We sell spares for small radio-controlled boats and want our own 9 g micro hobby servo for rudders and throttles.
It must drop into hulls that already carry servos of this class, with no change to tray, receiver or linkage.

1. Volume: 300,000 a year. Works cost aim: US$1.50 each, packed.
2. Mass: 9 g without lead and output arm.
3. Output on 4.8 V: 0.177 N m at stall, 500°/s without load, and 4 N held steadily at 15 mm from the axis.
4. Travel: 90° each way from centre. It must survive being driven against the ends of its travel.
5. Free play at the output: under 2°.
6. Supply: 4.8 to 6 V DC from the receiver, with 3.3 W into the drive at stall on 4.8 V. Command: pulses of 0.5 to 2.4 ms every 20 ms.
7. Connection: three-way receiver plug at 2.54 mm pitch, with plus in the middle, at least 120 mm from the servo.
8. Tray: opening 23.5 × 12.5 mm, with two 2 mm screws 28 mm apart on its long centreline. The output axis lies on that line, 5.5 mm from the midpoint, toward the lead.
9. Space: 18 mm below the tray's top face. Above it, 18 mm high including the arm and its screw; the case there may be 37 mm long and 14 mm wide.
10. Output arm: customers' arms fit a 4.8 mm, 20-tooth spline. Pack one arm and its screw loose, with at least five positions for 0.9 mm pushrod wire, the outermost 15 mm from the axis.
11. Environment: a damp hull with condensation and stray splashes, but no immersion.

**Design reasoning**

**What the rudder asks of the drive**

1. **Loads.** A steady 4 N at 15 mm is 0.06 N m, a third of the stall torque. Torque rises with voltage, so a stall on 6 V gives 0.177 × 6/4.8 = 0.221 N m. That is the worst steady case for teeth, shafts and stops.

2. **Motor and ratio.** 500°/s is 83 rpm. A brushed 10 × 8 × 12 mm motor runs at 18,700 rpm on 4.8 V, so the train needs about 224:1. With 90% passed per stage, four stages pass 66%, and 1.2 mN m × 224.25 × 0.66 = 0.177 N m. Bridge and lead add about 0.3 ohm, so a 7 ohm winding would give only 0.177 × 7/7.3 = 0.170 N m. The winding therefore has 6.7 ohm with the same torque per ampere: at stall the drive draws 4.8/7 = 0.69 A and takes 4.8²/7 = 3.3 W.

**Fitting 224:1 above a 12 mm case**

3. **Four spur stages, not three.** Three stages would save a gear. If the last keeps a sturdy 23:7, the other two need 8.3:1 each. At the 14 mm width limit, less walls and clearance, a wheel is at most 12 mm across, so its pinion's pitch circle is 1.45 mm. Over a 1.03 mm bore that leaves 0.2 mm, before any tooth root. Four stages of 50:10, 39:10, 28:8 and 23:7 give 224.25:1 with wheels of 9.6 to 9.84 mm.

4. **Two shafts, used twice.** The train passes back and forth between a fixed 1 mm pin and the output axis, 6.02 mm apart. The motor stands 5.77 mm beyond the pin. A separate axle per gear, in line, would put the motor 5.77 + 3 × 6.02 = 23.8 mm from the output, outside the opening.

5. **Motor beside the potentiometer.** Both hang under a common gear floor. With the motor below the potentiometer, the depth under the tray would be 15.9 + 3 = 18.9 mm against 18, and its shaft would be blocked. Side by side, the depth is 15.9 mm.

6. **Teeth grow toward the output.** Modules run 0.2, 0.25, 0.35 and 0.4, and wheel faces 0.7, 0.9, 2 and 4.4 mm. The last mesh carries 0.177/0.0046 = 38 N at stall. Its root stress is estimated at 51 MPa on 4.8 V and about 65 MPa on 6 V, against acetal's yield of about 70 MPa. The third stage's wheel is stressed as highly, at an estimated 52 MPa on 4.8 V.

7. **Acetal gears.** Metal gears would end the worry about stalls, but the cost aim rules out a cut set. Nylon is as cheap, but it swells in a damp hull and would close the fine first mesh.

**Holding the output straight without ball bearings**

8. **Two plain supports.** The output's 4.8 mm journal runs in a 4.86 mm bore in the tower, 1.7 mm long. Below, the potentiometer's 1.4 mm hardened stainless shaft enters the gear by 3.7 mm. It is round for the first 1.7 mm and flatted above that. One shaft thus gives feedback, lower bearing and gear 2's axle. A ball bearing would cut play, but costs money on every unit.

9. **Hardened gear pin.** Taken as a point load on the 8.8 mm span, the last mesh bends the pin to 42 N × 6.4 × 2.4/8.8 = 73 N mm, or about 750 MPa in 1 mm, and 930 MPa on 6 V. Soft wire would bend, so a hardened ground dowel is bought.

10. **Stops in the case.** A lug on the output gear meets moulded stops at ±95°. They overlap by 1.8 × 0.75 mm at a mean radius of 4 mm: 44 N, or 33 MPa, at stall on 4.8 V.

11. **Push from above.** A screwdriver's push first loads the potentiometer's shaft. If the output gear slips down by 0.1 mm, gear 2 and a saddle on the gear floor take a share.

**A case that sets the centres and passes the tray**

12. **Three ABS shells.** The middle case locates motor, potentiometer and pin in one moulding, so mould steel sets their distances. The top case carries ears, output bearing and the pin's upper socket. End lips with 0.05 mm play align it. Two shells would need a separate gear plate and another fit between the shafts.

13. **Length tolerance of the motor.** Three small cones in the cover back the motor's rear boss and crush under a long motor. The board is soldered to the motor and stands 0.4 mm clear of the cover's ledges, so the screws do not bend it.

14. **Damp.** Grease fills the output bearing. Silicone closes the lead exit, wiped to 0.35 mm, so the case is 23.35 mm long there and passes the 23.5 mm opening.

**Electronics and lead**

15. One 20.3 × 9.3 × 0.8 mm FR4 board lies in the bottom and takes the motor's tabs and the potentiometer's legs directly, without wires. Its bridge is rated at 1.8 A; a stall on 6 V draws 6/7 = 0.86 A. The potentiometer's 220° track covers the 190° between stops. Three 1.1 mm cores leave at the lower seam, where ridges 0.9 mm apart pinch them.

**Making 300,000 a year**

- Shells: moulded ABS with 0.5° draft. The top case has a pin gate sunk in a dimple on the tower; the other two have edge gates on an end wall, under the ear or the sealant.
- Gears: moulded acetal in three-plate tools with wire-eroded teeth. Bores must hold about 0.01 mm, so their mould pins are lapped after the first shots.
- Arm: moulded PA6, which is tough and has no fine mesh to keep.
- Board: two layers, all parts on top.
- Bought: motor, potentiometer, pin, screws, plug and sealant.

**Assembly**

1. Press the pinion on the motor, then the motor into the middle case from below.
2. Press in the potentiometer until it clips.
3. Press in the gear pin until the ram stops on the seam.
4. Drop on gears 1, 2 and 3. Press on the output gear with an anvil under the potentiometer's housing. Grease the train.
5. Fit the board with its lead and solder it from below.
6. Fit the top case, then the cover, and drive four 1 × 19 mm screws from below.
7. Seal the lead exit and run the full travel. Pack arm and screw loose.

For service, the four screws free the top case without cutting the sealant. The three intermediate gears come out only after the output gear is pulled off its shaft.

**Check against the brief**

1. Volume: the processes suit it; cavities and cycle times have to be worked out. Cost: not costed; moulded gears, plain bearings and a board without motor wires serve it, but parts and labour must be priced before release.
2. Mass: about 8.9 g by sum (bought parts 4.6, shells 3.1, gears 0.8, board 0.4); to be weighed.
3. Stall torque and speed: 0.177 N m and 500°/s by calculation, with 0.3 ohm counted for the bridge and lead, but with no margin for more friction or resistance; to be tested. Steady 4 N: takes all of the drive's 0.06 N m rating; motor heating to be tested.
4. Travel: met, with stops at ±95°. Survival at the stops: to be tested. On 6 V they bear 41 MPa, close to what ABS stands, and the rotor's momentum comes on top. The lug and stops must therefore overlap by more than 0.75 mm in height; 18 − 15.4 = 2.6 mm is free above.
5. Free play: estimated at 1.8°, to be tested; it depends on the lapped bores.
6. Supply power: met at 3.3 W. Voltage: met, as the controller gets 4.2 to 5.4 V and takes 2.3 to 5.5 V. Command response: to be tested with the firmware. A long stall on 6 V leaves the last teeth little margin: 65 of 70 MPa, before creep and heat. The firmware, still to be written, must hold the motor to its stall torque on 4.8 V.
7. Plug: met, about 140 mm from the case.
8. Tray: screws met, with slots 28 mm apart, and axis met, 5.5 mm from the midpoint. The case passes the opening at 23.35 × 12 mm, but a closed opening is missed for the lead: its 1.1 mm cores do not fit in the 0.5 mm left beside the case, so the tray needs a notch there, which the brief rules out. Before release the lead's exit must move from the end wall to the cover's floor, with 18 − 15.9 = 2.1 mm below it to turn aside; its way past the board, its grip and its seal have to be worked out. The model still has the exit in the end wall.
9. Space: met, with 15.9 mm below; above, 15.4 mm high with arm and screw, and a case 33 mm long and 12 mm wide.
10. Arm: met, with six holes from 5 to 15 mm. With the pushrod at 5 mm, the potentiometer's shaft sees an estimated 490 MPa at stall on 4.8 V and 610 MPa on 6 V; to be tested, as is the arm's grip on the spline once damp has swollen it.
11. Damp: to be tested. The seams have no gasket and the output has only grease. Before release the seams need a seal and the board a lacquer against condensation; neither is in the model yet.

design.py (build123d, millimetres) builds the pieces and their assembly, and ends with product, the parts list, where each made piece names the folder of its shop programs. Its other words: bodies: what moves as one, the first standing still; joins: how the copies of a body hold; joints: a tree, each at 0 in the pose drawn; stops: copies that meet at the end of a range; couples: gears, screws, belts and cables; cables: drawn only; order: each copy with the way it comes from, and how far; show: about six seconds of the product at work; beside: lies by the product; in_place: wound, tied or threaded where it sits; yearly: how many are made in a year; spec: the ratings, loads, sizes and flows of such a product; drives: what moves each axis; tools: tool points with their payload.

FILE: design.py
"""9 g micro hobby servo: a brushed motor, four spur stages and a potentiometer in a three-shell case."""

from math import acos, atan, cos, degrees, hypot, pi, radians, sin, sqrt, tan

from build123d import *


# Case: x runs toward the lead. The middle case narrows downward, so the cover's rim stands a little proud of it
CASE_L, CASE_W, CORNER_R = 23, 12, 0.6
COVER_H, MIDDLE_H, DECK_H, TOWER_H = 5.5, 10.4, 6.7, 4.2
WALL, ROOF_T = 1.2, 1
DRAFT, EDGE_R, LEAD_IN = 0.5, 0.25, 0.3
SEAT_PLAY = 0.05  # locating fits
LIP_H, LIP_T, LIP_GAP, TONGUE_H = 0.7, 0.9, 14, 0.8  # the middle case's pilots in top case and cover
EAR_SPAN, EAR_T, EAR_R, EAR_BLEND, SLOT_EDGE_R = 33, 2.2, 0.4, 0.2, 0.15
MOUNT_PITCH, MOUNT_D, MOUNT_SLOT = 28, 2.1, 1.3  # 9 g servo mount: two 2 mm screws, 28 apart
TOWER_R = CASE_W / 2 - DECK_H * tan(radians(DRAFT))  # flush with the sides of the deck
LOBE_R, TOWER_EDGE_R, LOBE_BLEND = 3.05, 0.5, 0.3
LABEL_X, LABEL_L, LABEL_W, LABEL_DEPTH = -7.3, 6.6, 10.3, 0.1
GATE_X, GATE_DIMPLE_D, GATE_D, GATE_DEPTH = 1.9, 1.3, 0.7, 0.2
NOTCH, NOTCH_H = 2.5, 0.6  # corner recesses for the screw heads
COLUMN, LEDGE = 2.8, 3.4  # corner columns of the top case and board ledges of the cover
RIB_T, RIB_REACH, KEY_REACH = 1.4, 0.7, 2.3  # ribs of the middle case; the deep pair keys the motor
SIDE_RIB_X, END_RIB_Y = 7.8, 2.8

# Case screws, 1 x 19 thread-forming
SCREW_D, SCREW_L, SCREW_THREAD_L, SCREW_PITCH = 1, 19, 5, 0.32
SCREW_HEAD_D, SCREW_HEAD_H, SCREW_INSET = 1.8, 0.5, 1.5
SCREW_CLEAR_D, PILOT_D, PILOT_DEPTH = 1.15, 0.8, 4.4

# Gear train, stage by stage from the motor: 224 to 1
MODULES, PRESSURE_ANGLE = [0.2, 0.25, 0.35, 0.4], 25
PINION_TEETH, WHEEL_TEETH = [10, 10, 8, 7], [50, 39, 28, 23]
PINION_R, WHEEL_R = [1.24, 1.59, 1.81, 1.88], [4.9, 4.92, 4.8, 4.9]  # over the tips
PINION_SHIFTS = [0.2, 0.45, 0.2, 0.3]  # each wheel takes the shift that closes its mesh at the tight centres
TIGHT_CENTRES = [5.75, 6, 6, 6]
FACES = [0.7, 0.9, 2, 4.4]  # face widths of the four wheels
THINNING = 0.03  # of each tooth, in modules
ROOT_CLEARANCES, ROOT_FULLNESS = [0.05, 0.03, 0.05, 0.05], 0.9  # under the mate's tip, and the weight of the elliptic fillet there
CENTRE_PLAY, RUN_PLAY, JOURNAL_PLAY, END_PLAY = 0.02, 0.03, 0.06, 0.15  # bores hold 0.01: their mould pins are lapped after the first shots
WHEEL_GAP, TIP_PLAY, BORE_LEAD_IN = 0.2, 0.15, 0.1
PRESS, LIGHT_PRESS, BITE = 0.02, 0.015, 0.1  # interference on the diameter: all round, on the thinnest shafts, and across crush ribs
RATIOS = [wheel / pinion for pinion, wheel in zip(PINION_TEETH, WHEEL_TEETH)]
CENTRES = [tight + CENTRE_PLAY for tight in TIGHT_CENTRES]
PINION_H, PINION_BORE_DEPTH, PINION_FACE, PINION_CAP_D = 2, 1.2, 1.4, 1.5  # motor pinion
RELIEF_R, RELIEF_DEPTH = (2.3, 3.3), 0.5  # coring of gear 3
GEAR_GATE_R, GEAR_DIMPLE_DEPTHS = [2.4, 3.4, 2.2, 3.4], [0.3, 0.3, 0.3, 0.1]  # each wheel's gate lies in a dimple of its underside

# Shafts
OUTPUT_X = CASE_L / 2 - 6
PIN_X = OUTPUT_X - CENTRES[3]
MOTOR_X = PIN_X - CENTRES[0]
PIN_D, PIN_L, PIN_SEAT, PIN_BOSS_D = 1, 12, 2, 2.8  # DIN 6325 pin, pressed into the gear floor and snug in the tower
PIN_ROOM = 0.3  # under the pin, for the tolerance of its length
SADDLE_R, SADDLE_ANGLE = (1.7, 2.6), 120  # thrust pad under gear 2, open toward gear 1

# Heights above the base
SEAM_Z = COVER_H + MIDDLE_H
TOWER_Z = SEAM_Z + DECK_H + TOWER_H
ROOF_Z = TOWER_Z - ROOF_T
CEILING_Z = SEAM_Z + DECK_H - LABEL_DEPTH - WALL  # underside of the deck
SEAT_Z = SEAM_Z - WALL  # motor and potentiometer seat under the gear floor
GEAR_Z = [SEAM_Z + sum(FACES[:k]) + (k + 1) * WHEEL_GAP for k in range(4)]  # undersides of the wheels
STOP_Z = GEAR_Z[3] + FACES[3] + WHEEL_GAP  # underside of the stops and the pin's upper socket
PIN_Z = GEAR_Z[0] - PIN_SEAT
BEARING_Z = STOP_Z + WHEEL_GAP  # underside of the output bearing's boss
PINION_Z = GEAR_Z[0] - WHEEL_GAP

# Output: micro servo spline, 4.8 mm, 20 teeth
SPLINE_D, SPLINE_ROOT_D, SPLINE_TEETH, SPLINE_H, SPLINE_CHAMFER = 4.8, 4.4, 20, 2.8, 0.15
OUTPUT_BORE_D, OUTPUT_BORE_DEPTH = 1.6, 4.5
COLLAR_D, COLLAR_PLAY, CRUSH_RIB_R, CRUSH_RIB_PITCH = 6, 0.1, 0.15, 0.6
OUTPUT_CORING_R, OUTPUT_CORING_DEPTH, CORING_ROUND = (1.8, 2.7), 2.8, 0.4
TRAVEL = 95  # to each stop; the controller uses 90
LUG_ANGLE, STOP_ANGLE = 30, 30

# Motor, size M10
MOTOR_D, MOTOR_FLATS, MOTOR_L = 10, 8, 12
MOTOR_BUSH_D, MOTOR_BUSH_H, MOTOR_BOSS_D, MOTOR_BOSS_H = 3.5, 1, 2.8, 0.8
MOTOR_SHAFT_D, MOTOR_SHAFT_FLAT, MOTOR_TAB_Y, MOTOR_TAB = 0.8, 0.7, 3.3, (0.9, 0.25)
CAP_H, CAP_FOOT_D, CAP_FOOT_H = 1.2, 2, 0.3  # the nylon end cap and its feet, within the motor's length
BUSH_PLAY = 0.02  # of the motor's and the potentiometer's shafts in their own bushes
MOTOR_VENT_D, MOTOR_VENT_AT = 1, (3, 7)
POCKET_PLAY = 0.08  # at the pocket's mouth; the draft closes it to a snug fit at the seat
POCKET_RIB_R, POCKET_RIB_ANGLE, MOTOR_CRUSH = 0.5, 26, 0.04  # four ribs grip the can, and the cover's crush cones back it
CONE_CIRCLE_D, CONE_D, CONE_TIP_D, CONES = 2, 0.8, 0.2, 3

# Potentiometer
POT_W, POT_H, POT_CORNER, POT_BUSH_D = 8, 3, 2, 3.2
POT_JOURNAL_D, POT_SHAFT_D, POT_FLAT = 2, 1.4, 1.1
POT_SPIGOT_L, POT_KEY_L = 1.7, 2  # in the output gear: first round, then with the flat
POT_LEG_X, POT_LEG_PITCH, POT_LEG_T, POT_LEG_W, POT_PIN_W = 1.8, 2.5, 0.25, 1.2, 0.45
CLIP_W, CLIP_T, CLIP_SLIT, CLIP_ROOT, BARB, BARB_H = 1.6, 0.5, 0.3, 0.6, 0.3, 0.8
WINDOW_L, WINDOW_W, CLIP_PLAY = CLIP_W + SEAT_PLAY, 1, 0.1

# Control board
BOARD_L, BOARD_W, BOARD_T, BOARD_CORNER = 20.3, 9.3, 0.8, 2.4
BOARD_Z = SEAT_Z - MOTOR_L - BOARD_T
LEDGE_GAP = 0.4  # under the board, for the tolerance of the motor's length
BOSS_HOLE_D, TAB_HOLE_D, LEG_HOLE_D, WIRE_HOLE_D = 3.1, 1.1, 0.6, 0.6
WIRE_X, WIRE_PITCH, TAIL = 7.8, 1.4, 0.4

# Lead: it leaves at the lower seam, through a smear of sealant
CORE_D, CORE_PLAY = 1.1, 0.1
EXIT_W, EXIT_H = 3 * CORE_D + CORE_PLAY, CORE_D + CORE_PLAY
GRIP_H, GRIP_L = 0.9, 0.5  # gap and length of the ridges that pinch the cores
SMEAR_W, SMEAR_H, SMEAR_R, SMEAR_Z = 11.2, 6.6, 2.5, 7.6
SMEAR_T = 0.35  # wiped flat, so that the case drops into the 23.5 x 12.5 opening of a 9 g servo mount
PLUG_L, PLUG_W, PLUG_H, PLUG_KEY, PLUG_PITCH = 14, 7.9, 2.6, 0.7, 2.54  # JR servo plug
CONTACT_L, CONTACT_W, CONTACT_BORE, CONTACT_NOSE = 11, 1.6, 1.2, 0.8
PLUG_AT, PLUG_HEADING = (47, -33), -165

# Horn
HUB_D, HUB_H, ARM_T, ARM_ROOT_W, ARM_TIP_W, ARM_L = 7.2, 4, 1.4, 6.3, 3.9, 14.6
HORN_RECESS_D, HORN_RECESS_DEPTH, HORN_BORE_D = 4.8, 1, 2.7
ARM_BLEND, HORN_EDGE_R = 2, 0.2
SOCKET_DEPTH, SOCKET_GRIP = 2.4, 0.03  # it pushes on with about 20 N and has no play
HORN_HOLE_D, HORN_HOLE_FIRST, HORN_HOLE_PITCH, HORN_HOLES = 1, 5, 2, 6
HORN_REACH = HORN_HOLE_FIRST + (HORN_HOLES - 1) * HORN_HOLE_PITCH
HORN_AT, HORN_HEADING = (10.6, -21.7), -128.8

# Horn screw, 2 x 4.5 flanged tapping screw
HS_D, HS_CORE_D, HS_L, HS_PITCH, HS_POINT = 2, 1.2, 4.5, 0.8, 1.7
HS_FLANGE_D, HS_FLANGE_T, HS_HEAD_D, HS_HEAD_H = 4.6, 0.25, 3.7, 1.1
HS_AT, HS_HEADING, HS_TILT = (-3.55, -19.55), -131, 24.5

SLOPE = tan(radians(DRAFT))
UP = (Align.CENTER, Align.CENTER, Align.MIN)
DOWN = (Align.CENTER, Align.CENTER, Align.MAX)
SCREW_PLACES = [(sx * (CASE_L / 2 - SCREW_INSET), sy * (CASE_W / 2 - SCREW_INSET)) for sx in (-1, 1) for sy in (-1, 1)]
TAB_PLACES = [(MOTOR_X, side * MOTOR_TAB_Y) for side in (1, -1)]
LEG_PLACES = [(POT_LEG_X, k * POT_LEG_PITCH) for k in (1, 0, -1)]
WIRE_PLACES = [(WIRE_X, k * WIRE_PITCH) for k in (1, 0, -1)]


def level(z):
    return Plane.XY.offset(z)


def polar(radius, angle):
    return radius * cos(angle), radius * sin(angle)


def drafted(plan, z, height):
    """The plan raised from the level z (sunk, if height is negative), narrowing by the draft."""
    with BuildPart() as prism:
        extrude(Pos(Z=z) * plan, amount=height, dir=(0, 0, 1))
        sides = [face for face in prism.faces() if abs(face.normal_at().Z) < 0.5]
        draft(sides, level(z), DRAFT if height > 0 else -DRAFT)
    return prism.part


def outer_plan(length=CASE_L, radius=CORNER_R):
    with BuildSketch() as plan:
        RectangleRounded(length, CASE_W, radius)
    return plan.sketch


def corner_plan(size):
    """Four squares that reach size into the corners of the case, rounded about the screws."""
    with BuildSketch() as plan:
        with GridLocations(CASE_L, CASE_W, 2, 2):
            RectangleRounded(2 * size, 2 * size, size - SCREW_INSET)
    return plan.sketch


def room_plan(inset=WALL, corner=None):
    """The inside of a shell, less what stands in its corners."""
    corners = corner and corner_plan(corner)
    with BuildSketch() as plan:
        Rectangle(CASE_L - 2 * inset, CASE_W - 2 * inset)
        if corners:
            add(corners, mode=Mode.SUBTRACT)
    return plan.sketch


def tower_plan():
    """The two lobes, about the output and about the gear pin."""
    with BuildSketch() as plan:
        with Locations((OUTPUT_X, 0)):
            Circle(TOWER_R)
        with Locations((PIN_X, 0)):
            Circle(LOBE_R)
    return plan.sketch


def round_plan(x, radius):
    with BuildSketch() as plan:
        with Locations((x, 0)):
            Circle(radius)
    return plan.sketch


def sector_plan(inner, outer, start, end):
    """A piece of a ring between two angles."""
    a, b, middle = radians(start), radians(end), radians(start + end) / 2
    with BuildSketch() as plan:
        with BuildLine():
            Line(polar(inner, a), polar(outer, a))
            ThreePointArc(polar(outer, a), polar(outer, middle), polar(outer, b))
            Line(polar(outer, b), polar(inner, b))
            ThreePointArc(polar(inner, b), polar(inner, middle), polar(inner, a))
        make_face()
    return plan.sketch


def motor_plan(play=0):
    """The motor's can: round, with two flats."""
    with BuildSketch() as plan:
        Circle(MOTOR_D / 2 + play)
        Rectangle(MOTOR_FLATS + 2 * play, 2 * MOTOR_D, mode=Mode.INTERSECT)
    return plan.sketch


def rib_plan(inset):
    """Six ribs that start inset from the outside: a deep pair on the motor's flat, and four near the lead."""
    with BuildSketch() as plan:
        for x, reach in ((MOTOR_X + MOTOR_FLATS / 2 + SEAT_PLAY + RIB_T / 2, KEY_REACH), (SIDE_RIB_X, RIB_REACH)):
            with Locations((x, 0)), GridLocations(0, CASE_W - WALL - reach - inset, 1, 2):
                Rectangle(RIB_T, WALL + reach - inset)
        with Locations(((CASE_L - WALL - RIB_REACH - inset) / 2, 0)), GridLocations(0, 2 * END_RIB_Y, 1, 2):
            Rectangle(WALL + RIB_REACH - inset, RIB_T)
    return plan.sketch


def involute(angle):
    return tan(angle) - angle


def gear_plan(stage, is_wheel, first_tooth):
    """Involute teeth; below the mate's last contact each root is one elliptic fillet. One tooth stands at the angle first_tooth."""
    module, alpha, centres = MODULES[stage], radians(PRESSURE_ANGLE), TIGHT_CENTRES[stage]
    all_teeth = PINION_TEETH[stage] + WHEEL_TEETH[stage]
    working = acos(module * all_teeth / 2 * cos(alpha) / centres)
    teeth, tip, mate_tip, shift = PINION_TEETH[stage], PINION_R[stage], WHEEL_R[stage], PINION_SHIFTS[stage]
    if is_wheel:
        teeth, tip, mate_tip = WHEEL_TEETH[stage], mate_tip, tip
        shift = (involute(working) - involute(alpha)) * all_teeth / (2 * tan(alpha)) - shift
    base = module * teeth / 2 * cos(alpha)
    mate_base = centres * cos(working) - base
    foot = hypot(base, max(centres * sin(working) - sqrt(mate_tip ** 2 - mate_base ** 2), 0))
    root = centres - mate_tip - ROOT_CLEARANCES[stage]
    radii = [foot + (tip - foot) * (k / 5) ** 1.5 for k in range(6)]

    def half(radius):
        return (pi / 2 + 2 * shift * tan(alpha) - THINNING) / teeth + involute(alpha) - involute(acos(base / radius))

    # The fillet's corner lies where the flank's tangent meets the root's
    gap = pi / teeth
    start, flank, outward = Vector(polar(foot, half(foot))), Vector(polar(1, half(foot) - acos(base / foot))), Vector(polar(1, gap))
    corner = start + flank * (root - start.dot(outward)) / flank.dot(outward)
    with BuildLine() as tooth:
        Spline([polar(r, half(r)) for r in radii])
        Bezier(start, corner, outward * root, weights=[1, ROOT_FULLNESS, 1])
        mirror(about=Plane.XZ)
        ThreePointArc(polar(tip, -half(tip)), polar(tip, 0), polar(tip, half(tip)))
    with BuildSketch() as plan:
        with BuildLine():
            add([edge.rotate(Axis.Z, first_tooth + 360 * k / teeth) for k in range(teeth) for edge in tooth.edges()])
        make_face()
    return plan.sketch


def pinion_plan(stage, toward):
    """The pinion of a stage, with a tooth toward its wheel."""
    return gear_plan(stage, False, toward)


def wheel_plan(stage, toward):
    """The wheel of a stage, with a gap toward its pinion."""
    return gear_plan(stage, True, toward + 180 / WHEEL_TEETH[stage])


def serration_plan(tip_d, root_d, teeth):
    """V teeth with a land at tip and root."""
    tooth = [(root_d / 2, -0.4), (tip_d / 2, -0.12), (tip_d / 2, 0.12), (root_d / 2, 0.4)]
    with BuildSketch() as plan:
        Polygon([polar(r, (k + share) * 2 * pi / teeth) for k in range(teeth) for r, share in tooth], align=None)
    return plan.sketch


def spline_plan(grip=0):
    return serration_plan(SPLINE_D - grip, SPLINE_ROOT_D - grip, SPLINE_TEETH)


def key_plan(diameter, across_flat):
    """The D section that keys a gear to its shaft."""
    with BuildSketch() as plan:
        Circle(diameter / 2)
        with Locations((across_flat - diameter / 2, 0)):
            Rectangle(diameter, diameter, align=(Align.MIN, Align.CENTER), mode=Mode.SUBTRACT)
    return plan.sketch


def keyed_bore_plan():
    """Two crush ribs on the flat keep the output gear's key free of play at any tolerance."""
    bore, rib_x = key_plan(POT_SHAFT_D - PRESS, POT_FLAT - PRESS), POT_FLAT - POT_SHAFT_D / 2 + CRUSH_RIB_R - BITE / 2
    with BuildSketch() as plan:
        add(bore)
        with Locations((rib_x, 0)), GridLocations(0, CRUSH_RIB_PITCH, 1, 2):
            Circle(CRUSH_RIB_R, mode=Mode.SUBTRACT)
    return plan.sketch


def mouth(diameter, size, up):
    """The cone that cuts a 45 degree lead-in at a bore which opens upward or downward."""
    small, large = diameter / 2, diameter / 2 + size
    with BuildPart() as cone:
        Cone(*((small, large) if up else (large, small)), size, align=DOWN if up else UP)
    return cone.part


def lead_notch():
    """The slot in the end wall, half in each shell; a ridge in each half grips the three cores."""
    with BuildPart() as notch:
        with BuildSketch(Plane.YZ.offset(CASE_L / 2)):
            SlotOverall(EXIT_W, EXIT_H)
        extrude(amount=2 * WALL, both=True)
        with Locations(*[((CASE_L - WALL) / 2, 0, side * (GRIP_H + EXIT_H) / 2) for side in (1, -1)]):
            Box(GRIP_L, EXIT_W, EXIT_H, mode=Mode.SUBTRACT)
    return notch.part


def cross_recess(span, width, depth):
    """A cross recess that sinks from z = 0."""
    with BuildPart() as recess:
        for plane in (Plane.XZ, Plane.YZ):
            with BuildSketch(plane):
                Polygon((-span / 2, 0), (-width / 2, -depth), (width / 2, -depth), (span / 2, 0), align=None)
            extrude(amount=width / 2, both=True)
    return recess.part


def make_top_case():
    """Gear housing with ears and tower; its origin lies in the upper seam."""
    top, roof, stop, bearing, ceiling = (z - SEAM_Z for z in (TOWER_Z, ROOF_Z, STOP_Z, BEARING_Z, CEILING_Z))
    journal_d, ear_root = SPLINE_D + JOURNAL_PLAY, CASE_L / 2 - EAR_T * SLOPE
    with BuildPart() as ears:
        add(drafted(outer_plan(EAR_SPAN, EAR_R), 0, EAR_T))
        fillet(ears.edges().group_by(Axis.Z)[-1], EDGE_R)
        # Blends at the roots of the ears
        with BuildSketch(Plane.XZ):
            with Locations((0, EAR_T)):
                Rectangle(2 * (ear_root + EAR_BLEND), 2 * EAR_BLEND)
            with Locations((0, EAR_T + EAR_BLEND)), GridLocations(2 * (ear_root + EAR_BLEND), 0, 2, 1):
                Circle(EAR_BLEND, mode=Mode.SUBTRACT)
        extrude(amount=CASE_W / 2 - EAR_R, both=True)
    with BuildPart() as tower:
        add(drafted(tower_plan(), DECK_H - WALL, TOWER_H + WALL))
        fillet([edge for edge in tower.edges() if abs(edge.length - TOWER_H - WALL) < EDGE_R and abs(edge.center().Y) > LOBE_R / 2], LOBE_BLEND)
        fillet(tower.edges().group_by(Axis.Z)[-1], TOWER_EDGE_R)
    with BuildPart() as case:
        add(drafted(outer_plan(CASE_L, EAR_R), 0, DECK_H))
        fillet(case.edges().group_by(Axis.Z)[-1], EDGE_R)
        add([ears.part, tower.part])
        # Slotted mounting holes
        with BuildSketch():
            with GridLocations(MOUNT_PITCH, 0, 2, 1):
                Circle(MOUNT_D / 2)
            with GridLocations(EAR_SPAN, 0, 2, 1):
                Rectangle(EAR_SPAN - MOUNT_PITCH, MOUNT_SLOT)
        extrude(amount=EAR_T, mode=Mode.SUBTRACT)
        rims = case.edges().filter_by_position(Axis.Z, EAR_T - BORE_LEAD_IN, EAR_T + BORE_LEAD_IN)
        fillet([edge for edge in rims if abs(edge.center().Y) < MOUNT_D and abs(edge.center().X) > CASE_L / 2 + 1], SLOT_EDGE_R)
        # Label recess, and the dimple that sinks the gate's pip
        with BuildSketch(level(DECK_H)):
            with Locations((LABEL_X, 0)):
                RectangleRounded(LABEL_L, LABEL_W, EDGE_R)
        extrude(amount=-LABEL_DEPTH, mode=Mode.SUBTRACT)
        with BuildSketch(level(top)):
            with Locations((GATE_X, 0)):
                Circle(GATE_DIMPLE_D / 2)
                Circle(GATE_D / 2, mode=Mode.SUBTRACT)
        extrude(amount=-GATE_DEPTH, mode=Mode.SUBTRACT)
        # Gear room, relieved for the wheels' tips
        for plan in (room_plan(corner=COLUMN), round_plan(PIN_X, WHEEL_R[0] + TIP_PLAY), round_plan(OUTPUT_X, WHEEL_R[1] + TIP_PLAY)):
            add(drafted(plan, 0, ceiling), mode=Mode.SUBTRACT)
        for plan in (round_plan(PIN_X, PINION_R[3] + TIP_PLAY), round_plan(OUTPUT_X, WHEEL_R[3] + TIP_PLAY)):
            add(drafted(plan, ceiling, roof - ceiling), mode=Mode.SUBTRACT)
        # Two stops for the output gear's lug
        face = TRAVEL + LUG_ANGLE / 2
        for start in (face, -face - STOP_ANGLE):
            plan = sector_plan(COLLAR_D / 2, TOWER_R - LEAD_IN, start, start + STOP_ANGLE)
            extrude(Pos(OUTPUT_X, 0, stop) * plan, amount=roof - stop, dir=(0, 0, 1))
        # Upper socket of the gear pin
        with Locations((PIN_X, 0, stop)):
            Cylinder(PIN_BOSS_D / 2, roof - stop, align=UP)
            Cylinder(PIN_D / 2, PIN_Z + PIN_L + BORE_LEAD_IN - STOP_Z, align=UP, mode=Mode.SUBTRACT)
            add(mouth(PIN_D, BORE_LEAD_IN, up=False), mode=Mode.SUBTRACT)
        # Output bearing, lengthened by a boss under the roof
        with Locations((OUTPUT_X, 0, bearing)):
            Cylinder(COLLAR_D / 2, roof - bearing, align=UP)
            Cylinder(journal_d / 2, top - bearing, align=UP, mode=Mode.SUBTRACT)
            add(mouth(journal_d, 2 * BORE_LEAD_IN, up=False), mode=Mode.SUBTRACT)
        # Pilot holes of the case screws
        with Locations(*SCREW_PLACES):
            Cylinder(PILOT_D / 2, PILOT_DEPTH, align=UP, mode=Mode.SUBTRACT)
            add(mouth(PILOT_D, 2 * BORE_LEAD_IN, up=False), mode=Mode.SUBTRACT)
    return case.part


def make_middle_case():
    """Motor housing, closed above by the gear floor; its origin lies in the lower seam."""
    seat, pad = SEAT_Z - COVER_H, GEAR_Z[0] - COVER_H
    with BuildPart() as case:
        add(drafted(outer_plan(), MIDDLE_H, -MIDDLE_H))
        # A lip at each end pilots the top case
        with BuildSketch(level(MIDDLE_H)):
            add(room_plan(WALL + SEAT_PLAY, COLUMN + SEAT_PLAY))
            add(room_plan(WALL + LIP_T, COLUMN + LIP_T), mode=Mode.SUBTRACT)
            Rectangle(LIP_GAP, CASE_W, mode=Mode.SUBTRACT)
        extrude(amount=LIP_H)
        chamfer(case.edges().group_by(Axis.Z)[-1], 2 * BORE_LEAD_IN)
        # Room, with the motor's pocket let into the walls
        add(drafted(room_plan(), 0, seat), mode=Mode.SUBTRACT)
        add(drafted(Pos(MOTOR_X, 0) * motor_plan(POCKET_PLAY), 0, seat), mode=Mode.SUBTRACT)
        add(lead_notch(), mode=Mode.SUBTRACT)
        # Four tapering crush ribs grip the motor's can
        rib_y, rib_x = polar(MOTOR_D / 2 + POCKET_RIB_R - MOTOR_CRUSH, radians(POCKET_RIB_ANGLE))
        with Locations((MOTOR_X, 0)), GridLocations(2 * rib_x, 2 * rib_y, 2, 2):
            Cone(POCKET_RIB_R - seat * SLOPE, POCKET_RIB_R, seat, align=UP)
        # Ribs; their tongues pilot the cover
        with BuildPart(mode=Mode.PRIVATE) as ribs:
            for plan in rib_plan(WALL / 2).faces():
                add(drafted(plan, seat, -seat - TONGUE_H))
            with BuildSketch():
                add(outer_plan())
                add(room_plan(WALL + SEAT_PLAY), mode=Mode.SUBTRACT)
            extrude(amount=-TONGUE_H, mode=Mode.SUBTRACT)
            chamfer(ribs.edges().group_by(Axis.Z)[0], 2 * BORE_LEAD_IN)
        add(ribs.part)
        # Thrust pad and lower socket of the gear pin
        with Locations((PIN_X, 0, pad)):
            Cylinder(PIN_BOSS_D / 2, PIN_SEAT + PIN_ROOM + WALL, align=DOWN)
            Cylinder((PIN_D - LIGHT_PRESS) / 2, PIN_SEAT + PIN_ROOM, align=DOWN, mode=Mode.SUBTRACT)
            add(mouth(PIN_D - LIGHT_PRESS, BORE_LEAD_IN, up=True), mode=Mode.SUBTRACT)
        # The saddle carries gear 2, and through it a screwdriver's push on the output
        extrude(Pos(OUTPUT_X, 0, MIDDLE_H) * sector_plan(*SADDLE_R, -SADDLE_ANGLE, SADDLE_ANGLE), amount=GEAR_Z[1] - SEAM_Z, dir=(0, 0, 1))
        # The motor's and the potentiometer's bushes press into their seats
        for x, bush_d in ((MOTOR_X, MOTOR_BUSH_D), (OUTPUT_X, POT_BUSH_D)):
            with Locations((x, 0, seat)):
                Cylinder((bush_d - PRESS) / 2, WALL, align=UP, mode=Mode.SUBTRACT)
                add(mouth(bush_d - PRESS, BORE_LEAD_IN, up=False), mode=Mode.SUBTRACT)
        # Windows for the potentiometer's clips
        with BuildSketch(level(MIDDLE_H)):
            with Locations((OUTPUT_X, 0)), GridLocations(0, POT_W - 2 * (CLIP_T + SEAT_PLAY) + WINDOW_W, 1, 2):
                Rectangle(WINDOW_L, WINDOW_W)
        extrude(amount=-WALL, mode=Mode.SUBTRACT)
        # The screws run up the corners and through the floor
        with Locations(*SCREW_PLACES):
            Cone(SCREW_CLEAR_D / 2 + MIDDLE_H * SLOPE, SCREW_CLEAR_D / 2, MIDDLE_H, align=UP, mode=Mode.SUBTRACT)
    return case.part


def make_bottom_cover():
    """The tray under the board; it bears on the motor alone, and its ledges stand clear. Its origin lies in the lower seam."""
    ledge, floor = BOARD_Z - LEDGE_GAP - COVER_H, WALL - COVER_H
    with BuildPart() as cover:
        add(drafted(outer_plan(), 0, -COVER_H))
        fillet(cover.edges().group_by(Axis.Z)[0], EDGE_R)
        extrude(level(-COVER_H) * corner_plan(NOTCH), amount=NOTCH_H, mode=Mode.SUBTRACT)
        # Room, board ledges, relief for the motor and screw holes
        add(drafted(room_plan(), 0, ledge), mode=Mode.SUBTRACT)
        add(drafted(room_plan(corner=LEDGE), 0, floor), mode=Mode.SUBTRACT)
        add(drafted(Pos(MOTOR_X, 0) * motor_plan(POCKET_PLAY), 0, ledge), mode=Mode.SUBTRACT)
        add(lead_notch(), mode=Mode.SUBTRACT)
        with Locations(*SCREW_PLACES):
            Cone(SCREW_CLEAR_D / 2, SCREW_CLEAR_D / 2 + COVER_H * SLOPE, COVER_H, align=DOWN, mode=Mode.SUBTRACT)
        # Cones back the motor's rear boss, and crush under a long motor
        with Locations((MOTOR_X, 0, floor)), PolarLocations(CONE_CIRCLE_D / 2, CONES):
            Cone(CONE_D / 2, CONE_TIP_D / 2, SEAT_Z - MOTOR_L - MOTOR_BOSS_H + MOTOR_CRUSH - WALL, align=UP)
    return cover.part


def make_motor_pinion():
    """The shaft's flat drives it, so the press is light; the floor of the blind bore sets its height.
    The teeth end well under gear 3's wheel, for the rotor's end play, and a plain cap closes the bore."""
    bore = MOTOR_SHAFT_D - LIGHT_PRESS
    with BuildPart() as pinion:
        extrude(pinion_plan(0, 0), amount=PINION_FACE, dir=(0, 0, 1))
        Cylinder(PINION_CAP_D / 2, PINION_H, align=UP)
        extrude(key_plan(bore, MOTOR_SHAFT_FLAT - LIGHT_PRESS), amount=PINION_BORE_DEPTH, mode=Mode.SUBTRACT)
        add(mouth(bore / 2, LEAD_IN, up=False), mode=Mode.SUBTRACT)
    return pinion.part


def gate_dimple(stage):
    """It keeps the gate's pip clear of what lies under the wheel."""
    with BuildPart() as dimple:
        with Locations((GEAR_GATE_R[stage], 0)):
            Cylinder(GATE_D / 2 + 2 * BORE_LEAD_IN, GEAR_DIMPLE_DEPTHS[stage], align=UP)
    return dimple.part


def compound_gear(stage, wheel_toward, pinion_toward, height, shaft_d):
    """The wheel of one stage with the next stage's pinion on top; it runs loose on its shaft."""
    bore = shaft_d + RUN_PLAY
    with BuildPart() as gear:
        extrude(wheel_plan(stage, wheel_toward), amount=FACES[stage], dir=(0, 0, 1))
        extrude(pinion_plan(stage + 1, pinion_toward), amount=height, dir=(0, 0, 1))
        Cylinder(bore / 2, height, align=UP, mode=Mode.SUBTRACT)
        add([mouth(bore, BORE_LEAD_IN, up=False), gate_dimple(stage)], mode=Mode.SUBTRACT)
    return gear.part


def make_gear_1():
    return compound_gear(0, 180, 0, GEAR_Z[2] - GEAR_Z[0], PIN_D)


def make_gear_2():
    return compound_gear(1, 180, 180, GEAR_Z[3] - COLLAR_PLAY - GEAR_Z[1], POT_SHAFT_D)


def make_gear_3():
    blank = compound_gear(2, 0, 0, STOP_Z - END_PLAY - GEAR_Z[2], PIN_D)
    with BuildPart() as gear:
        add(blank)
        with BuildSketch(level(FACES[2])):
            Circle(RELIEF_R[1])
            Circle(RELIEF_R[0], mode=Mode.SUBTRACT)
        extrude(amount=-RELIEF_DEPTH, mode=Mode.SUBTRACT)
    return gear.part


def make_output_gear():
    """Last wheel, stop lug, journal and spline in one piece."""
    collar, neck = BEARING_Z - COLLAR_PLAY - GEAR_Z[3], TOWER_Z - GEAR_Z[3]
    top, crown = neck + SPLINE_H, SPLINE_D / 2 - SPLINE_CHAMFER
    with BuildPart() as spline:
        extrude(level(neck) * spline_plan(), amount=SPLINE_H, dir=(0, 0, 1))
        with Locations((0, 0, neck)):
            Cone(crown + SPLINE_H, crown, SPLINE_H, align=UP, mode=Mode.INTERSECT)
    with BuildPart() as coring:
        with BuildSketch():
            Circle(OUTPUT_CORING_R[1])
            Circle(OUTPUT_CORING_R[0], mode=Mode.SUBTRACT)
        extrude(amount=OUTPUT_CORING_DEPTH)
        fillet(coring.edges().group_by(Axis.Z)[-1], CORING_ROUND)
    with BuildPart() as gear:
        # Wheel, thrust collar, lug and journal; the lug fills two tooth gaps that never mesh
        extrude(wheel_plan(3, 180), amount=FACES[3], dir=(0, 0, 1))
        Cylinder(COLLAR_D / 2 - BORE_LEAD_IN, collar, align=UP)
        lug = sector_plan(COLLAR_D / 2 + BORE_LEAD_IN, WHEEL_R[3], -LUG_ANGLE / 2, LUG_ANGLE / 2)
        extrude(lug, amount=ROOF_Z - END_PLAY - GEAR_Z[3], dir=(0, 0, 1))
        Cylinder(SPLINE_D / 2, neck, align=UP)
        add(spline.part)
        # Pilot hole of the horn screw
        with Locations((0, 0, top)):
            Cylinder(OUTPUT_BORE_D / 2, OUTPUT_BORE_DEPTH, align=DOWN, mode=Mode.SUBTRACT)
            add(mouth(OUTPUT_BORE_D, BORE_LEAD_IN, up=True), mode=Mode.SUBTRACT)
        # Coring and bore; the flat meets its key before the round of the shaft enters
        add([coring.part, gate_dimple(3)], mode=Mode.SUBTRACT)
        Cylinder((POT_SHAFT_D - PRESS) / 2, POT_SPIGOT_L + BORE_LEAD_IN, align=UP, mode=Mode.SUBTRACT)
        extrude(keyed_bore_plan(), amount=POT_SPIGOT_L + POT_KEY_L + WHEEL_GAP, mode=Mode.SUBTRACT)
        add(mouth(POT_SHAFT_D - PRESS, 2 * BORE_LEAD_IN, up=False), mode=Mode.SUBTRACT)
    return gear.part


def make_horn():
    """Single arm; the socket is a light press on the 4.8 mm, 20-tooth spline."""
    with BuildPart() as horn:
        with BuildSketch(level(HUB_H)):
            Circle(HUB_D / 2)
        extrude(amount=-HUB_H, taper=DRAFT)
        with BuildSketch(level(HUB_H)):
            Polygon((0, -ARM_ROOT_W / 2), (ARM_L, -ARM_TIP_W / 2), (ARM_L, ARM_TIP_W / 2), (0, ARM_ROOT_W / 2), align=None)
            with Locations((ARM_L, 0)):
                Circle(ARM_TIP_W / 2)
        extrude(amount=-ARM_T)
        fillet([edge for edge in horn.edges() if abs(edge.length - ARM_T) < LEAD_IN and abs(edge.center().X) < HUB_D / 2], ARM_BLEND)
        with Locations((0, 0, HUB_H)):
            CounterBoreHole(HORN_BORE_D / 2, HORN_RECESS_D / 2, HORN_RECESS_DEPTH, HUB_H)
        fillet([horn.faces().sort_by(Axis.Z)[-1].inner_wires()[0].edge(), horn.faces().sort_by(Axis.Z)[0].outer_wire().edge()], HORN_EDGE_R)
        with Locations(*[(HORN_HOLE_FIRST + k * HORN_HOLE_PITCH, 0, HUB_H) for k in range(HORN_HOLES)]):
            Hole(HORN_HOLE_D / 2, ARM_T)
        extrude(spline_plan(SOCKET_GRIP), amount=SOCKET_DEPTH, dir=(0, 0, 1), mode=Mode.SUBTRACT)
        add(mouth(SPLINE_ROOT_D, LEAD_IN + BORE_LEAD_IN, up=False), mode=Mode.SUBTRACT)
    return horn.part


def make_control_board():
    corners = corner_plan(BOARD_CORNER)
    with BuildPart() as board:
        with BuildSketch():
            Rectangle(BOARD_L, BOARD_W)
            add(corners, mode=Mode.SUBTRACT)
        extrude(amount=BOARD_T)
        for places, diameter in (([(MOTOR_X, 0)], BOSS_HOLE_D), (TAB_PLACES, TAB_HOLE_D), (LEG_PLACES, LEG_HOLE_D), (WIRE_PLACES, WIRE_HOLE_D)):
            with Locations(*places):
                Hole(diameter / 2)
    return board.part


def make_motor():
    """The steel can with its front bush; the origin lies in the front face."""
    can = MOTOR_L - CAP_H - CAP_FOOT_H
    with BuildPart() as motor:
        extrude(motor_plan(), amount=-can)
        fillet(motor.edges().group_by(Axis.Z)[-1], LEAD_IN)
        with GridLocations(*MOTOR_VENT_AT, 2, 2):
            Hole(MOTOR_VENT_D / 2, WALL)
        Cylinder(MOTOR_BUSH_D / 2, MOTOR_BUSH_H, align=UP)
        chamfer(motor.edges().group_by(Axis.Z)[-1], BORE_LEAD_IN)
        Hole((MOTOR_SHAFT_D + BUSH_PLAY) / 2)
    return motor.part


def make_motor_end_cap():
    """Nylon brush holder with the rear boss and both tabs. It stands on two feet, clear of the tracks; the origin lies in their soles."""
    with BuildPart() as cap:
        extrude(level(CAP_FOOT_H) * motor_plan(), amount=CAP_H)
        with Locations((0, 0, CAP_FOOT_H)):
            Cylinder(MOTOR_BOSS_D / 2, CAP_FOOT_H + MOTOR_BOSS_H, align=DOWN)
        with GridLocations(0, 2 * MOTOR_TAB_Y, 1, 2):
            Cylinder(CAP_FOOT_D / 2, CAP_FOOT_H, align=UP)
            Box(*MOTOR_TAB, BOARD_T + TAIL, align=DOWN)
        Cylinder((MOTOR_SHAFT_D + BUSH_PLAY) / 2, CAP_FOOT_H + CAP_H, align=UP, mode=Mode.SUBTRACT)
    return cap.part


def make_motor_shaft():
    """Its end has a flat for the pinion."""
    flat = PINION_Z - BORE_LEAD_IN - SEAT_Z
    with BuildPart() as shaft:
        with Locations((0, 0, flat)):
            Cylinder(MOTOR_SHAFT_D / 2, MOTOR_L + flat, align=DOWN)
        extrude(level(flat) * key_plan(MOTOR_SHAFT_D, MOTOR_SHAFT_FLAT), amount=BORE_LEAD_IN + PINION_BORE_DEPTH)
        chamfer(shaft.edges().group_by(Axis.Z)[-1], BORE_LEAD_IN / 2)
    return shaft.part


def make_potentiometer():
    """Housing with two clips and three long legs; the origin lies in the face that seats under the gear floor."""
    edge, inner, grip = POT_W / 2, POT_W / 2 - CLIP_T, WALL + CLIP_PLAY
    with BuildPart() as pot:
        with BuildSketch() as plan:
            Rectangle(POT_W, POT_W)
            chamfer(plan.vertices().group_by(Axis.X)[-1], POT_CORNER)
        extrude(amount=-POT_H)
        with GridLocations(0, POT_W, 1, 2):
            Box(CLIP_W + 2 * CLIP_SLIT, 2 * (CLIP_T + CLIP_SLIT), POT_H - CLIP_ROOT, align=DOWN, mode=Mode.SUBTRACT)
        with BuildSketch(Plane.YZ):
            Polygon((inner, -POT_H), (edge, -POT_H), (edge, grip + BARB_H), (inner + BORE_LEAD_IN, grip + BARB_H),
                    (inner - SEAT_PLAY - BARB, grip + BORE_LEAD_IN), (inner - SEAT_PLAY - BARB, grip), (inner, grip), align=None)
            mirror(about=Plane.YZ)
        extrude(amount=CLIP_W / 2, both=True)
        Cylinder(POT_BUSH_D / 2, WALL, align=UP)
        chamfer(pot.edges().filter_by(GeomType.CIRCLE).sort_by(Axis.Z)[-1], 2 * BORE_LEAD_IN)
        with Locations((0, 0, CLIP_ROOT - POT_H)):
            Cylinder((POT_JOURNAL_D + BUSH_PLAY) / 2, POT_H + WALL, align=UP, mode=Mode.SUBTRACT)
        with Locations(*[(x - OUTPUT_X, y, -POT_H) for x, y in LEG_PLACES]):
            Box(POT_LEG_T, POT_LEG_W, MOTOR_L - POT_H, align=DOWN)
            Box(POT_LEG_T, POT_PIN_W, MOTOR_L - POT_H + BOARD_T + TAIL, align=DOWN)
    return pot.part


def make_potentiometer_shaft():
    """Gear 2 runs on it. It is the output's lower bearing: round where it bends most, with the flat only at its end."""
    foot, shoulder, key = CLIP_ROOT - POT_H, SEAM_Z - SEAT_Z, GEAR_Z[3] + POT_SPIGOT_L - SEAT_Z
    with BuildPart() as shaft:
        with Locations((0, 0, foot)):
            Cylinder(POT_JOURNAL_D / 2, shoulder - foot, align=UP)
        Cylinder(POT_SHAFT_D / 2, key, align=UP)
        extrude(level(key) * key_plan(POT_SHAFT_D, POT_FLAT), amount=POT_KEY_L)
        chamfer(shaft.edges().group_by(Axis.Z)[-1], BORE_LEAD_IN)
    return shaft.part


def make_gear_pin():
    with BuildPart() as pin:
        Cylinder(PIN_D / 2, PIN_L, align=UP)
        chamfer(pin.edges().filter_by(GeomType.CIRCLE), BORE_LEAD_IN)
    return pin.part


def make_case_screw():
    with BuildPart() as screw:
        Cylinder(SCREW_D / 2, SCREW_L, align=DOWN)
        chamfer(screw.edges().group_by(Axis.Z)[0], LEAD_IN)
        Cylinder(SCREW_HEAD_D / 2, SCREW_HEAD_H, align=UP)
        fillet(screw.edges().group_by(Axis.Z)[-1], EDGE_R)
        with Locations((0, 0, SCREW_HEAD_H)):
            add(cross_recess(1.2, 0.3, 0.4), mode=Mode.SUBTRACT)
    return screw.part


def make_horn_screw():
    core, crest, sunk = HS_CORE_D / 2, HS_D / 2, HS_CORE_D / 2 - 0.1
    with BuildPart() as turn:
        with BuildLine():
            Helix(HS_PITCH, HS_PITCH, core)
        with BuildSketch(Plane.XZ):
            Polygon((sunk, -0.3), (crest, -0.04), (crest, 0.04), (sunk, 0.3), align=None)
        sweep(is_frenet=True)
    with BuildPart() as screw:
        with Locations((0, 0, HS_PITCH)):
            Cylinder(core, HS_L + 2 * HS_PITCH, align=DOWN)
        for k in range(1, round(HS_L / HS_PITCH) + 1):
            with Locations((0, 0, -k * HS_PITCH)):
                add(turn.part)
        # Gimlet point
        with BuildSketch(Plane.XZ):
            Polygon((0, 0), (0, -HS_L), (0.1, -HS_L), (HS_D, 2 * HS_POINT - HS_L), (HS_D, 0), align=None)
        revolve(axis=Axis.Z, mode=Mode.INTERSECT)
        # Pan head on its flange
        with BuildSketch(Plane.XZ) as head:
            Rectangle(HS_HEAD_D / 2, HS_HEAD_H, align=Align.MIN)
            fillet(head.vertices().group_by(Axis.Y)[-1].sort_by(Axis.X)[-1], 0.8)
            Rectangle(HS_FLANGE_D / 2, HS_FLANGE_T, align=Align.MIN)
        revolve(axis=Axis.Z)
        with Locations((0, 0, HS_HEAD_H)):
            add(cross_recess(2.3, 0.5, 1), mode=Mode.SUBTRACT)
    return screw.part


def make_sealant():
    """The smear that closes the lead's exit; its origin lies in the end wall, at the lower seam."""
    shells = [drafted(outer_plan(), MIDDLE_H, -MIDDLE_H), drafted(outer_plan(), 0, -COVER_H)]
    with BuildPart() as smear:
        with BuildSketch(Plane.YZ.offset(SMEAR_T)):
            with Locations((0, SMEAR_Z - COVER_H)):
                RectangleRounded(SMEAR_W, SMEAR_H, SMEAR_R)
        extrude(amount=-2 * SMEAR_T)
        fillet(smear.edges().group_by(Axis.X)[-1], SMEAR_T / 2)
        with Locations((-CASE_L / 2, 0)):
            add(shells, mode=Mode.SUBTRACT)
        with BuildSketch(Plane.YZ):
            SlotOverall(3 * CORE_D, CORE_D)
        extrude(amount=WALL, both=True, mode=Mode.SUBTRACT)
    return smear.part


def make_plug_housing():
    """The cores enter at x = 0; two chamfers key it in the receiver."""
    with BuildPart() as plug:
        with BuildSketch(Plane.YZ) as section:
            Rectangle(PLUG_W, PLUG_H)
            chamfer(section.vertices().group_by(Axis.Y)[0], PLUG_KEY)
        extrude(amount=PLUG_L)
        for width, length in ((CONTACT_W, PLUG_L - CONTACT_NOSE), (CONTACT_W / 2, PLUG_L)):
            with BuildSketch(Plane.YZ):
                with GridLocations(PLUG_PITCH, 0, 3, 1):
                    Rectangle(width, width)
            extrude(amount=length, mode=Mode.SUBTRACT)
        # Latch windows
        with Locations((PLUG_L / 2, 0, 0)), GridLocations(0, PLUG_PITCH, 1, 3):
            Box(PLUG_L / 4, CONTACT_BORE, PLUG_H, align=UP, mode=Mode.SUBTRACT)
    return plug.part


def make_plug_contact():
    with BuildPart() as contact:
        with BuildSketch(Plane.YZ):
            Rectangle(CONTACT_W, CONTACT_W)
            Circle(CONTACT_BORE / 2, mode=Mode.SUBTRACT)
        extrude(amount=CONTACT_L)
    return contact.part


HORN_TILT = atan((HUB_H - ARM_T) / (ARM_L + ARM_TIP_W / 2 - HUB_D / 2))
HORN_PLACE = Pos(*HORN_AT, HUB_D / 2 * sin(HORN_TILT)) * Rot(Z=HORN_HEADING) * Rot(Y=degrees(HORN_TILT))
HS_PLACE = Pos(*HS_AT, HS_FLANGE_D / 2 * cos(radians(HS_TILT))) * Rot(Z=HS_HEADING) * Rot(Y=HS_TILT - 90)
PLUG_PLACE = Pos(*PLUG_AT, PLUG_H / 2) * Rot(Z=PLUG_HEADING)
CONTACT_X = PLUG_L - CONTACT_NOSE - CONTACT_L

# The middle core of the 150 mm lead as (x, y, z, heading, slope)
LEAD_WAY = [(CASE_L / 2 - WALL / 3, 0, COVER_H, 0, 0), (15, 0, COVER_H, 0, 0), (23, -0.2, 3.7, 0, -15), (31, 0.3, 2.1, 5, -9),
            (42, 1.3, 0.8, 5, -3), (55, 2.3, CORE_D / 2, 2, 0), (80, 1, CORE_D / 2, -15, 0), (91, -11, CORE_D / 2, -90, 0),
            (80, -24, CORE_D / 2, PLUG_HEADING, 0), (57, -30.3, 0.9, PLUG_HEADING, 3)]


def core_way(side):
    """One core from its hole in the board to its contact in the plug: side 1 is signal, 0 plus, -1 ground."""
    way = [["case", [WIRE_X, side * WIRE_PITCH, BOARD_Z + BOARD_T], [0.15, 0, 1]]]
    for x, y, z, heading, slope in LEAD_WAY:
        dx, dy = polar(1, radians(heading))
        way.append(["case", [x - side * CORE_D * dy, y + side * CORE_D * dx, z], [dx, dy, tan(radians(slope))]])
    for x in (0, CONTACT_X + CONTACT_L / 4):
        way.append(["case", list((PLUG_PLACE * Pos(x, side * PLUG_PITCH, 0)).position), [*polar(1, radians(PLUG_HEADING)), 0]])
    return way

if __name__ == "__main__":
    case_screw, plug_contact = make_case_screw(), make_plug_contact()
    assembly = Compound(children=[
        Location((0, 0, COVER_H)) * make_middle_case(),  # Middle case-1
        Location((0, 0, SEAM_Z)) * make_top_case(),  # Top case-1
        Location((0, 0, COVER_H)) * make_bottom_cover(),  # Bottom cover-1
        Location((0, 0, BOARD_Z)) * make_control_board(),  # Control board-1
        Location((MOTOR_X, 0, SEAT_Z)) * make_motor(),  # Motor-1
        Location((MOTOR_X, 0, SEAT_Z - MOTOR_L)) * make_motor_end_cap(),  # Motor end cap-1
        Location((MOTOR_X, 0, SEAT_Z)) * make_motor_shaft(),  # Motor shaft-1
        Location((MOTOR_X, 0, PINION_Z)) * make_motor_pinion(),  # Motor pinion-1
        Location((OUTPUT_X, 0, SEAT_Z)) * make_potentiometer(),  # Potentiometer-1
        Location((OUTPUT_X, 0, SEAT_Z)) * make_potentiometer_shaft(),  # Potentiometer shaft-1
        Location((PIN_X, 0, PIN_Z)) * make_gear_pin(),  # Gear pin-1
        Location((PIN_X, 0, GEAR_Z[0])) * make_gear_1(),  # First gear-1
        Location((OUTPUT_X, 0, GEAR_Z[1])) * make_gear_2(),  # Second gear-1
        Location((PIN_X, 0, GEAR_Z[2])) * make_gear_3(),  # Third gear-1
        Location((OUTPUT_X, 0, GEAR_Z[3])) * make_output_gear(),  # Output gear-1
        *[Location((x, y, NOTCH_H), (180, 0, 0)) * case_screw for x, y in SCREW_PLACES],  # Case screw
        Location((CASE_L / 2, 0, COVER_H)) * make_sealant(),  # Sealant-1
        PLUG_PLACE * make_plug_housing(),  # Plug housing-1
        *[PLUG_PLACE * Pos(CONTACT_X, side * PLUG_PITCH, 0) * plug_contact for side in (1, 0, -1)],  # Plug contact
        HORN_PLACE * make_horn(),  # Horn-1
        HS_PLACE * make_horn_screw(),  # Horn screw-1
    ])

# Bridge and lead add about 0.3 ohm to the winding: 7 ohm in all, so 0.69 A and 3.3 W at stall on 4.8 V
MOTOR = "brushed DC motor M10, 10 x 8 x 12, 4.8 V, 6.7 ohm, 18700 rpm, 1.2 mN m at 0.69 A, 0.8 mm D shaft"
POTENTIOMETER = "servo potentiometer 5 kohm linear over 220 degrees, carbon track, clip-in, hardened stainless 1.4 mm D shaft"
PLUG = "JR servo lead plug for 4.8 to 6 V DC power supply and signal, 3 crimp contacts at 2.54 mm, 3 A"
CASE_SCREWS = [f"Case screw-{k}" for k in (1, 2, 3, 4)]
Z = [0, 0, 1]

product = {
    "name": "9 g micro hobby servo",
    "yearly": 300000,
    "pieces": {
        "Top case": {"folder": "top_case", "material": "ABS", "finish": "black plastic"},
        "Middle case": {"folder": "middle_case", "material": "ABS", "finish": "black plastic"},
        "Bottom cover": {"folder": "bottom_cover", "material": "ABS", "finish": "black plastic"},
        "Motor pinion": {"folder": "motor_pinion", "material": "acetal (POM)", "finish": "white plastic"},
        "First gear": {"folder": "first_gear", "material": "acetal (POM)", "finish": "white plastic"},
        "Second gear": {"folder": "second_gear", "material": "acetal (POM)", "finish": "white plastic"},
        "Third gear": {"folder": "third_gear", "material": "acetal (POM)", "finish": "white plastic"},
        "Output gear": {"folder": "output_gear", "material": "acetal (POM)", "finish": "white plastic"},
        "Horn": {"folder": "horn", "material": "PA6", "finish": "white plastic"},
        "Control board": {"folder": "control_board", "material": "FR4", "finish": "green plastic"},
        "Motor": {"bought": MOTOR, "material": "steel", "finish": "zinc steel", "grams": 3},
        "Motor end cap": {"bought": MOTOR, "material": "PA6", "finish": "black plastic", "grams": 0.2},
        "Motor shaft": {"bought": MOTOR, "material": "steel", "finish": "steel", "grams": 0.06},
        "Potentiometer": {"bought": POTENTIOMETER, "material": "PA6", "finish": "#6cc070 plastic", "grams": 0.5},
        "Potentiometer shaft": {"bought": POTENTIOMETER, "material": "stainless steel 420", "finish": "steel", "grams": 0.2},
        "Gear pin": {"bought": f"hardened and ground dowel pin DIN 6325, {PIN_D} x {PIN_L}", "material": "bearing steel 100Cr6", "finish": "steel", "grams": 0.07},
        "Case screw": {"bought": "thread-forming micro screw 1 x 19, pan head, cross recess", "material": "steel", "finish": "nickel", "grams": 0.13,
                       "threads": [{"male": True, "d": SCREW_D, "pitch": -SCREW_PITCH, "from": [0, 0, SCREW_THREAD_L - SCREW_L], "to": [0, 0, -SCREW_L]}]},
        "Horn screw": {"bought": "flanged tapping screw 2 x 4.5, pan head, cross recess", "material": "steel", "finish": "blackened steel", "grams": 0.12},
        "Sealant": {"bought": "RTV silicone sealant, neutral cure", "material": "silicone", "finish": "white plastic", "grams": 0.03},
        "Plug housing": {"bought": PLUG, "material": "PA6", "finish": "black plastic", "grams": 0.2},
        "Plug contact": {"bought": PLUG, "material": "brass", "finish": "brass", "grams": 0.06},
    },
    "bodies": {
        "case": ["Middle case-1"],
        "output": ["Output gear-1", "Potentiometer shaft-1"],
        "third gear": ["Third gear-1"],
        "second gear": ["Second gear-1"],
        "first gear": ["First gear-1"],
        "rotor": ["Motor shaft-1", "Motor pinion-1"],
    },
    "joins": [
        ["Motor pinion-1", "Motor shaft-1", "press"],  # on a flat, down to the floor of its bore
        ["Output gear-1", "Potentiometer shaft-1", "press"],  # on a flat with crush ribs; gear 2 and the tower trap it
        ["Gear pin-1", "Middle case-1", "press"],
        ["Motor-1", "Middle case-1", "press"],  # by its bush and between four crush ribs; the cover's crush cones back it
        ["Motor end cap-1", "Control board-1", "solder"],
        ["Potentiometer-1", "Control board-1", "solder"],
        ["Potentiometer-1", "Middle case-1", "snap"],
        # The sealant is its own adhesive and bonds to both shells as it cures
        ["Sealant-1", "Middle case-1", "glue"],
        ["Sealant-1", "Bottom cover-1", "glue"],
    ],
    "joints": [
        {"name": "output", "type": "hinge", "on": "case", "moves": "output", "at": [OUTPUT_X, 0, ROOF_Z], "axis": Z, "range": [-TRAVEL, TRAVEL]},
        {"name": "third gear", "type": "hinge", "on": "case", "moves": "third gear", "at": [PIN_X, 0, GEAR_Z[2]], "axis": Z},
        {"name": "second gear", "type": "hinge", "on": "case", "moves": "second gear", "at": [OUTPUT_X, 0, GEAR_Z[1]], "axis": Z},
        {"name": "first gear", "type": "hinge", "on": "case", "moves": "first gear", "at": [PIN_X, 0, GEAR_Z[0]], "axis": Z},
        {"name": "rotor", "type": "hinge", "on": "case", "moves": "rotor", "at": [MOTOR_X, 0, SEAT_Z], "axis": Z},
    ],
    "stops": [{"joint": "output", "at": end, "between": ["Output gear-1", "Top case-1"]} for end in (-TRAVEL, TRAVEL)],
    "couples": [
        {"follows": "third gear", "drive": "output", "ratio": -RATIOS[3], "between": ["Third gear-1", "Output gear-1"]},
        {"follows": "second gear", "drive": "third gear", "ratio": -RATIOS[2], "between": ["Second gear-1", "Third gear-1"]},
        {"follows": "first gear", "drive": "second gear", "ratio": -RATIOS[1], "between": ["First gear-1", "Second gear-1"]},
        {"follows": "rotor", "drive": "first gear", "ratio": -RATIOS[0], "between": ["Motor pinion-1", "First gear-1"]},
    ],
    # 1.2 mN m x 224.25 x 66% = 0.177 N m at stall on 4.8 V, a third of it steadily; 18700 rpm / 224.25 = 500 degrees a second
    # Stage                                      1     2     3     4
    #   contact ratio, centred                   1.37  1.34  1.21  1.21
    #   contact ratio, all play pushed open      1.24  1.23  1.12  1.13
    #   pinion's root at stall, one tooth, MPa   16    28    37    51
    #   wheel's root at stall, one tooth, MPa    20    46    52    50
    # On 6 V these rise by a quarter, to 65 in the acetal, which yields at 70
    # Lost motion at the output is 1.8 degrees: 0.7 in the teeth and 1.1 in the bearings
    # At stall the stops bear 33 MPa, and the potentiometer's hardened shaft 220, or 490 with the pushrod in the horn's inner hole
    "drives": [{"joint": "output", "by": ["Motor-1", "Motor shaft-1"], "rated": 0.06, "peak": 0.177, "speed": 500, "brake": False}],
    "tools": [{"on": "Output gear-1", "at": [OUTPUT_X, -HORN_REACH, TOWER_Z + SPLINE_H + HUB_H - SOCKET_DEPTH], "payload_kg": 0.4}],
    # Rails
    #   V+     4.8 to 6 V from the receiver, 0.7 A at stall: red core to J1.2, back by the brown core from J1.3 (28 AWG, plug 3 A)
    #   VCC    4.2 to 5.4 V from V+ through D1, 6 mA: controller U1, the logic of U2 and the potentiometer
    # Loads and inputs
    #   Motor          H-bridge U2 (DRV8837, 1.8 A); the two tabs of its end cap are soldered through the board, and the can is 1.5 above the copper
    #   Potentiometer  wiper to the converter of U1 (PIC12F1501); its three legs are soldered through the board
    #   Command        0.5 to 2.4 ms every 20 ms: yellow core to J1.1, through R1 to an interrupt pin of U1, which reads 3.3 V pulses too; R2 holds an open line low
    # There is no brake or stop button. U1's firmware, which closes the loop and lets the motor coast when the pulses stop, is left out
    "cables": [{"d": CORE_D, "finish": finish, "through": core_way(side)}
               for side, finish in ((1, "#e6c400 plastic"), (0, "#d8302a plastic"), (-1, "#74402e plastic"))],
    "order": [
        {"group": "drive unit", "steps": [
            {"put": ["Motor-1", "Motor end cap-1", "Motor shaft-1"]},
            {"put": ["Motor pinion-1"], "from": Z, "travel": 5},
        ]},
        {"put": ["Middle case-1"]},
        {"put": ["@drive unit"], "from": [0, 0, -1], "travel": 25},
        {"put": ["Potentiometer-1", "Potentiometer shaft-1"], "from": [0, 0, -1], "travel": 25},
        # The ram stops on the seam, and so sets the height of the pin's upper end
        {"put": ["Gear pin-1"], "from": Z, "travel": 12},
        {"put": ["First gear-1"], "from": Z, "travel": 12},
        {"put": ["Second gear-1"], "from": Z, "travel": 12},
        {"put": ["Third gear-1"], "from": Z, "travel": 12},
        # An anvil backs the potentiometer's housing, and the press stops where gear 2 keeps its end play
        {"put": ["Output gear-1"], "from": Z, "travel": 12},
        {"put": ["Control board-1"], "from": [0, 0, -1], "travel": 5},
        # Teeth, shafts and thrust faces get a film of silicone grease
        {"put": ["Top case-1"], "from": Z, "travel": 16},
        {"put": ["Bottom cover-1"], "from": [0, 0, -1], "travel": 8},
        {"put": CASE_SCREWS, "from": [0, 0, -1], "travel": 22},
        {"put": ["Sealant-1"], "in_place": "poured"},
        {"put": ["Plug housing-1", "Plug contact-1", "Plug contact-2", "Plug contact-3"], "from": Z, "travel": 10},
        {"put": ["Horn-1", "Horn screw-1"], "from": Z, "travel": 10},
    ],
    "beside": ["Horn-1", "Horn screw-1"],
    "show": [
        {"move": {"output": 90}, "seconds": 1},
        {"move": {"output": -90}, "seconds": 1.8},
        {"move": {"output": 45}, "seconds": 1.4},
        {"move": {"output": -30}, "seconds": 1},
        {"move": {"output": 0}, "seconds": 0.8},
    ],
    "spec": {"grams": 9, "volts": 4.8, "watts": 3.3, "loads": [{"joint": "output", "newton_metres": 0.177}]},
}
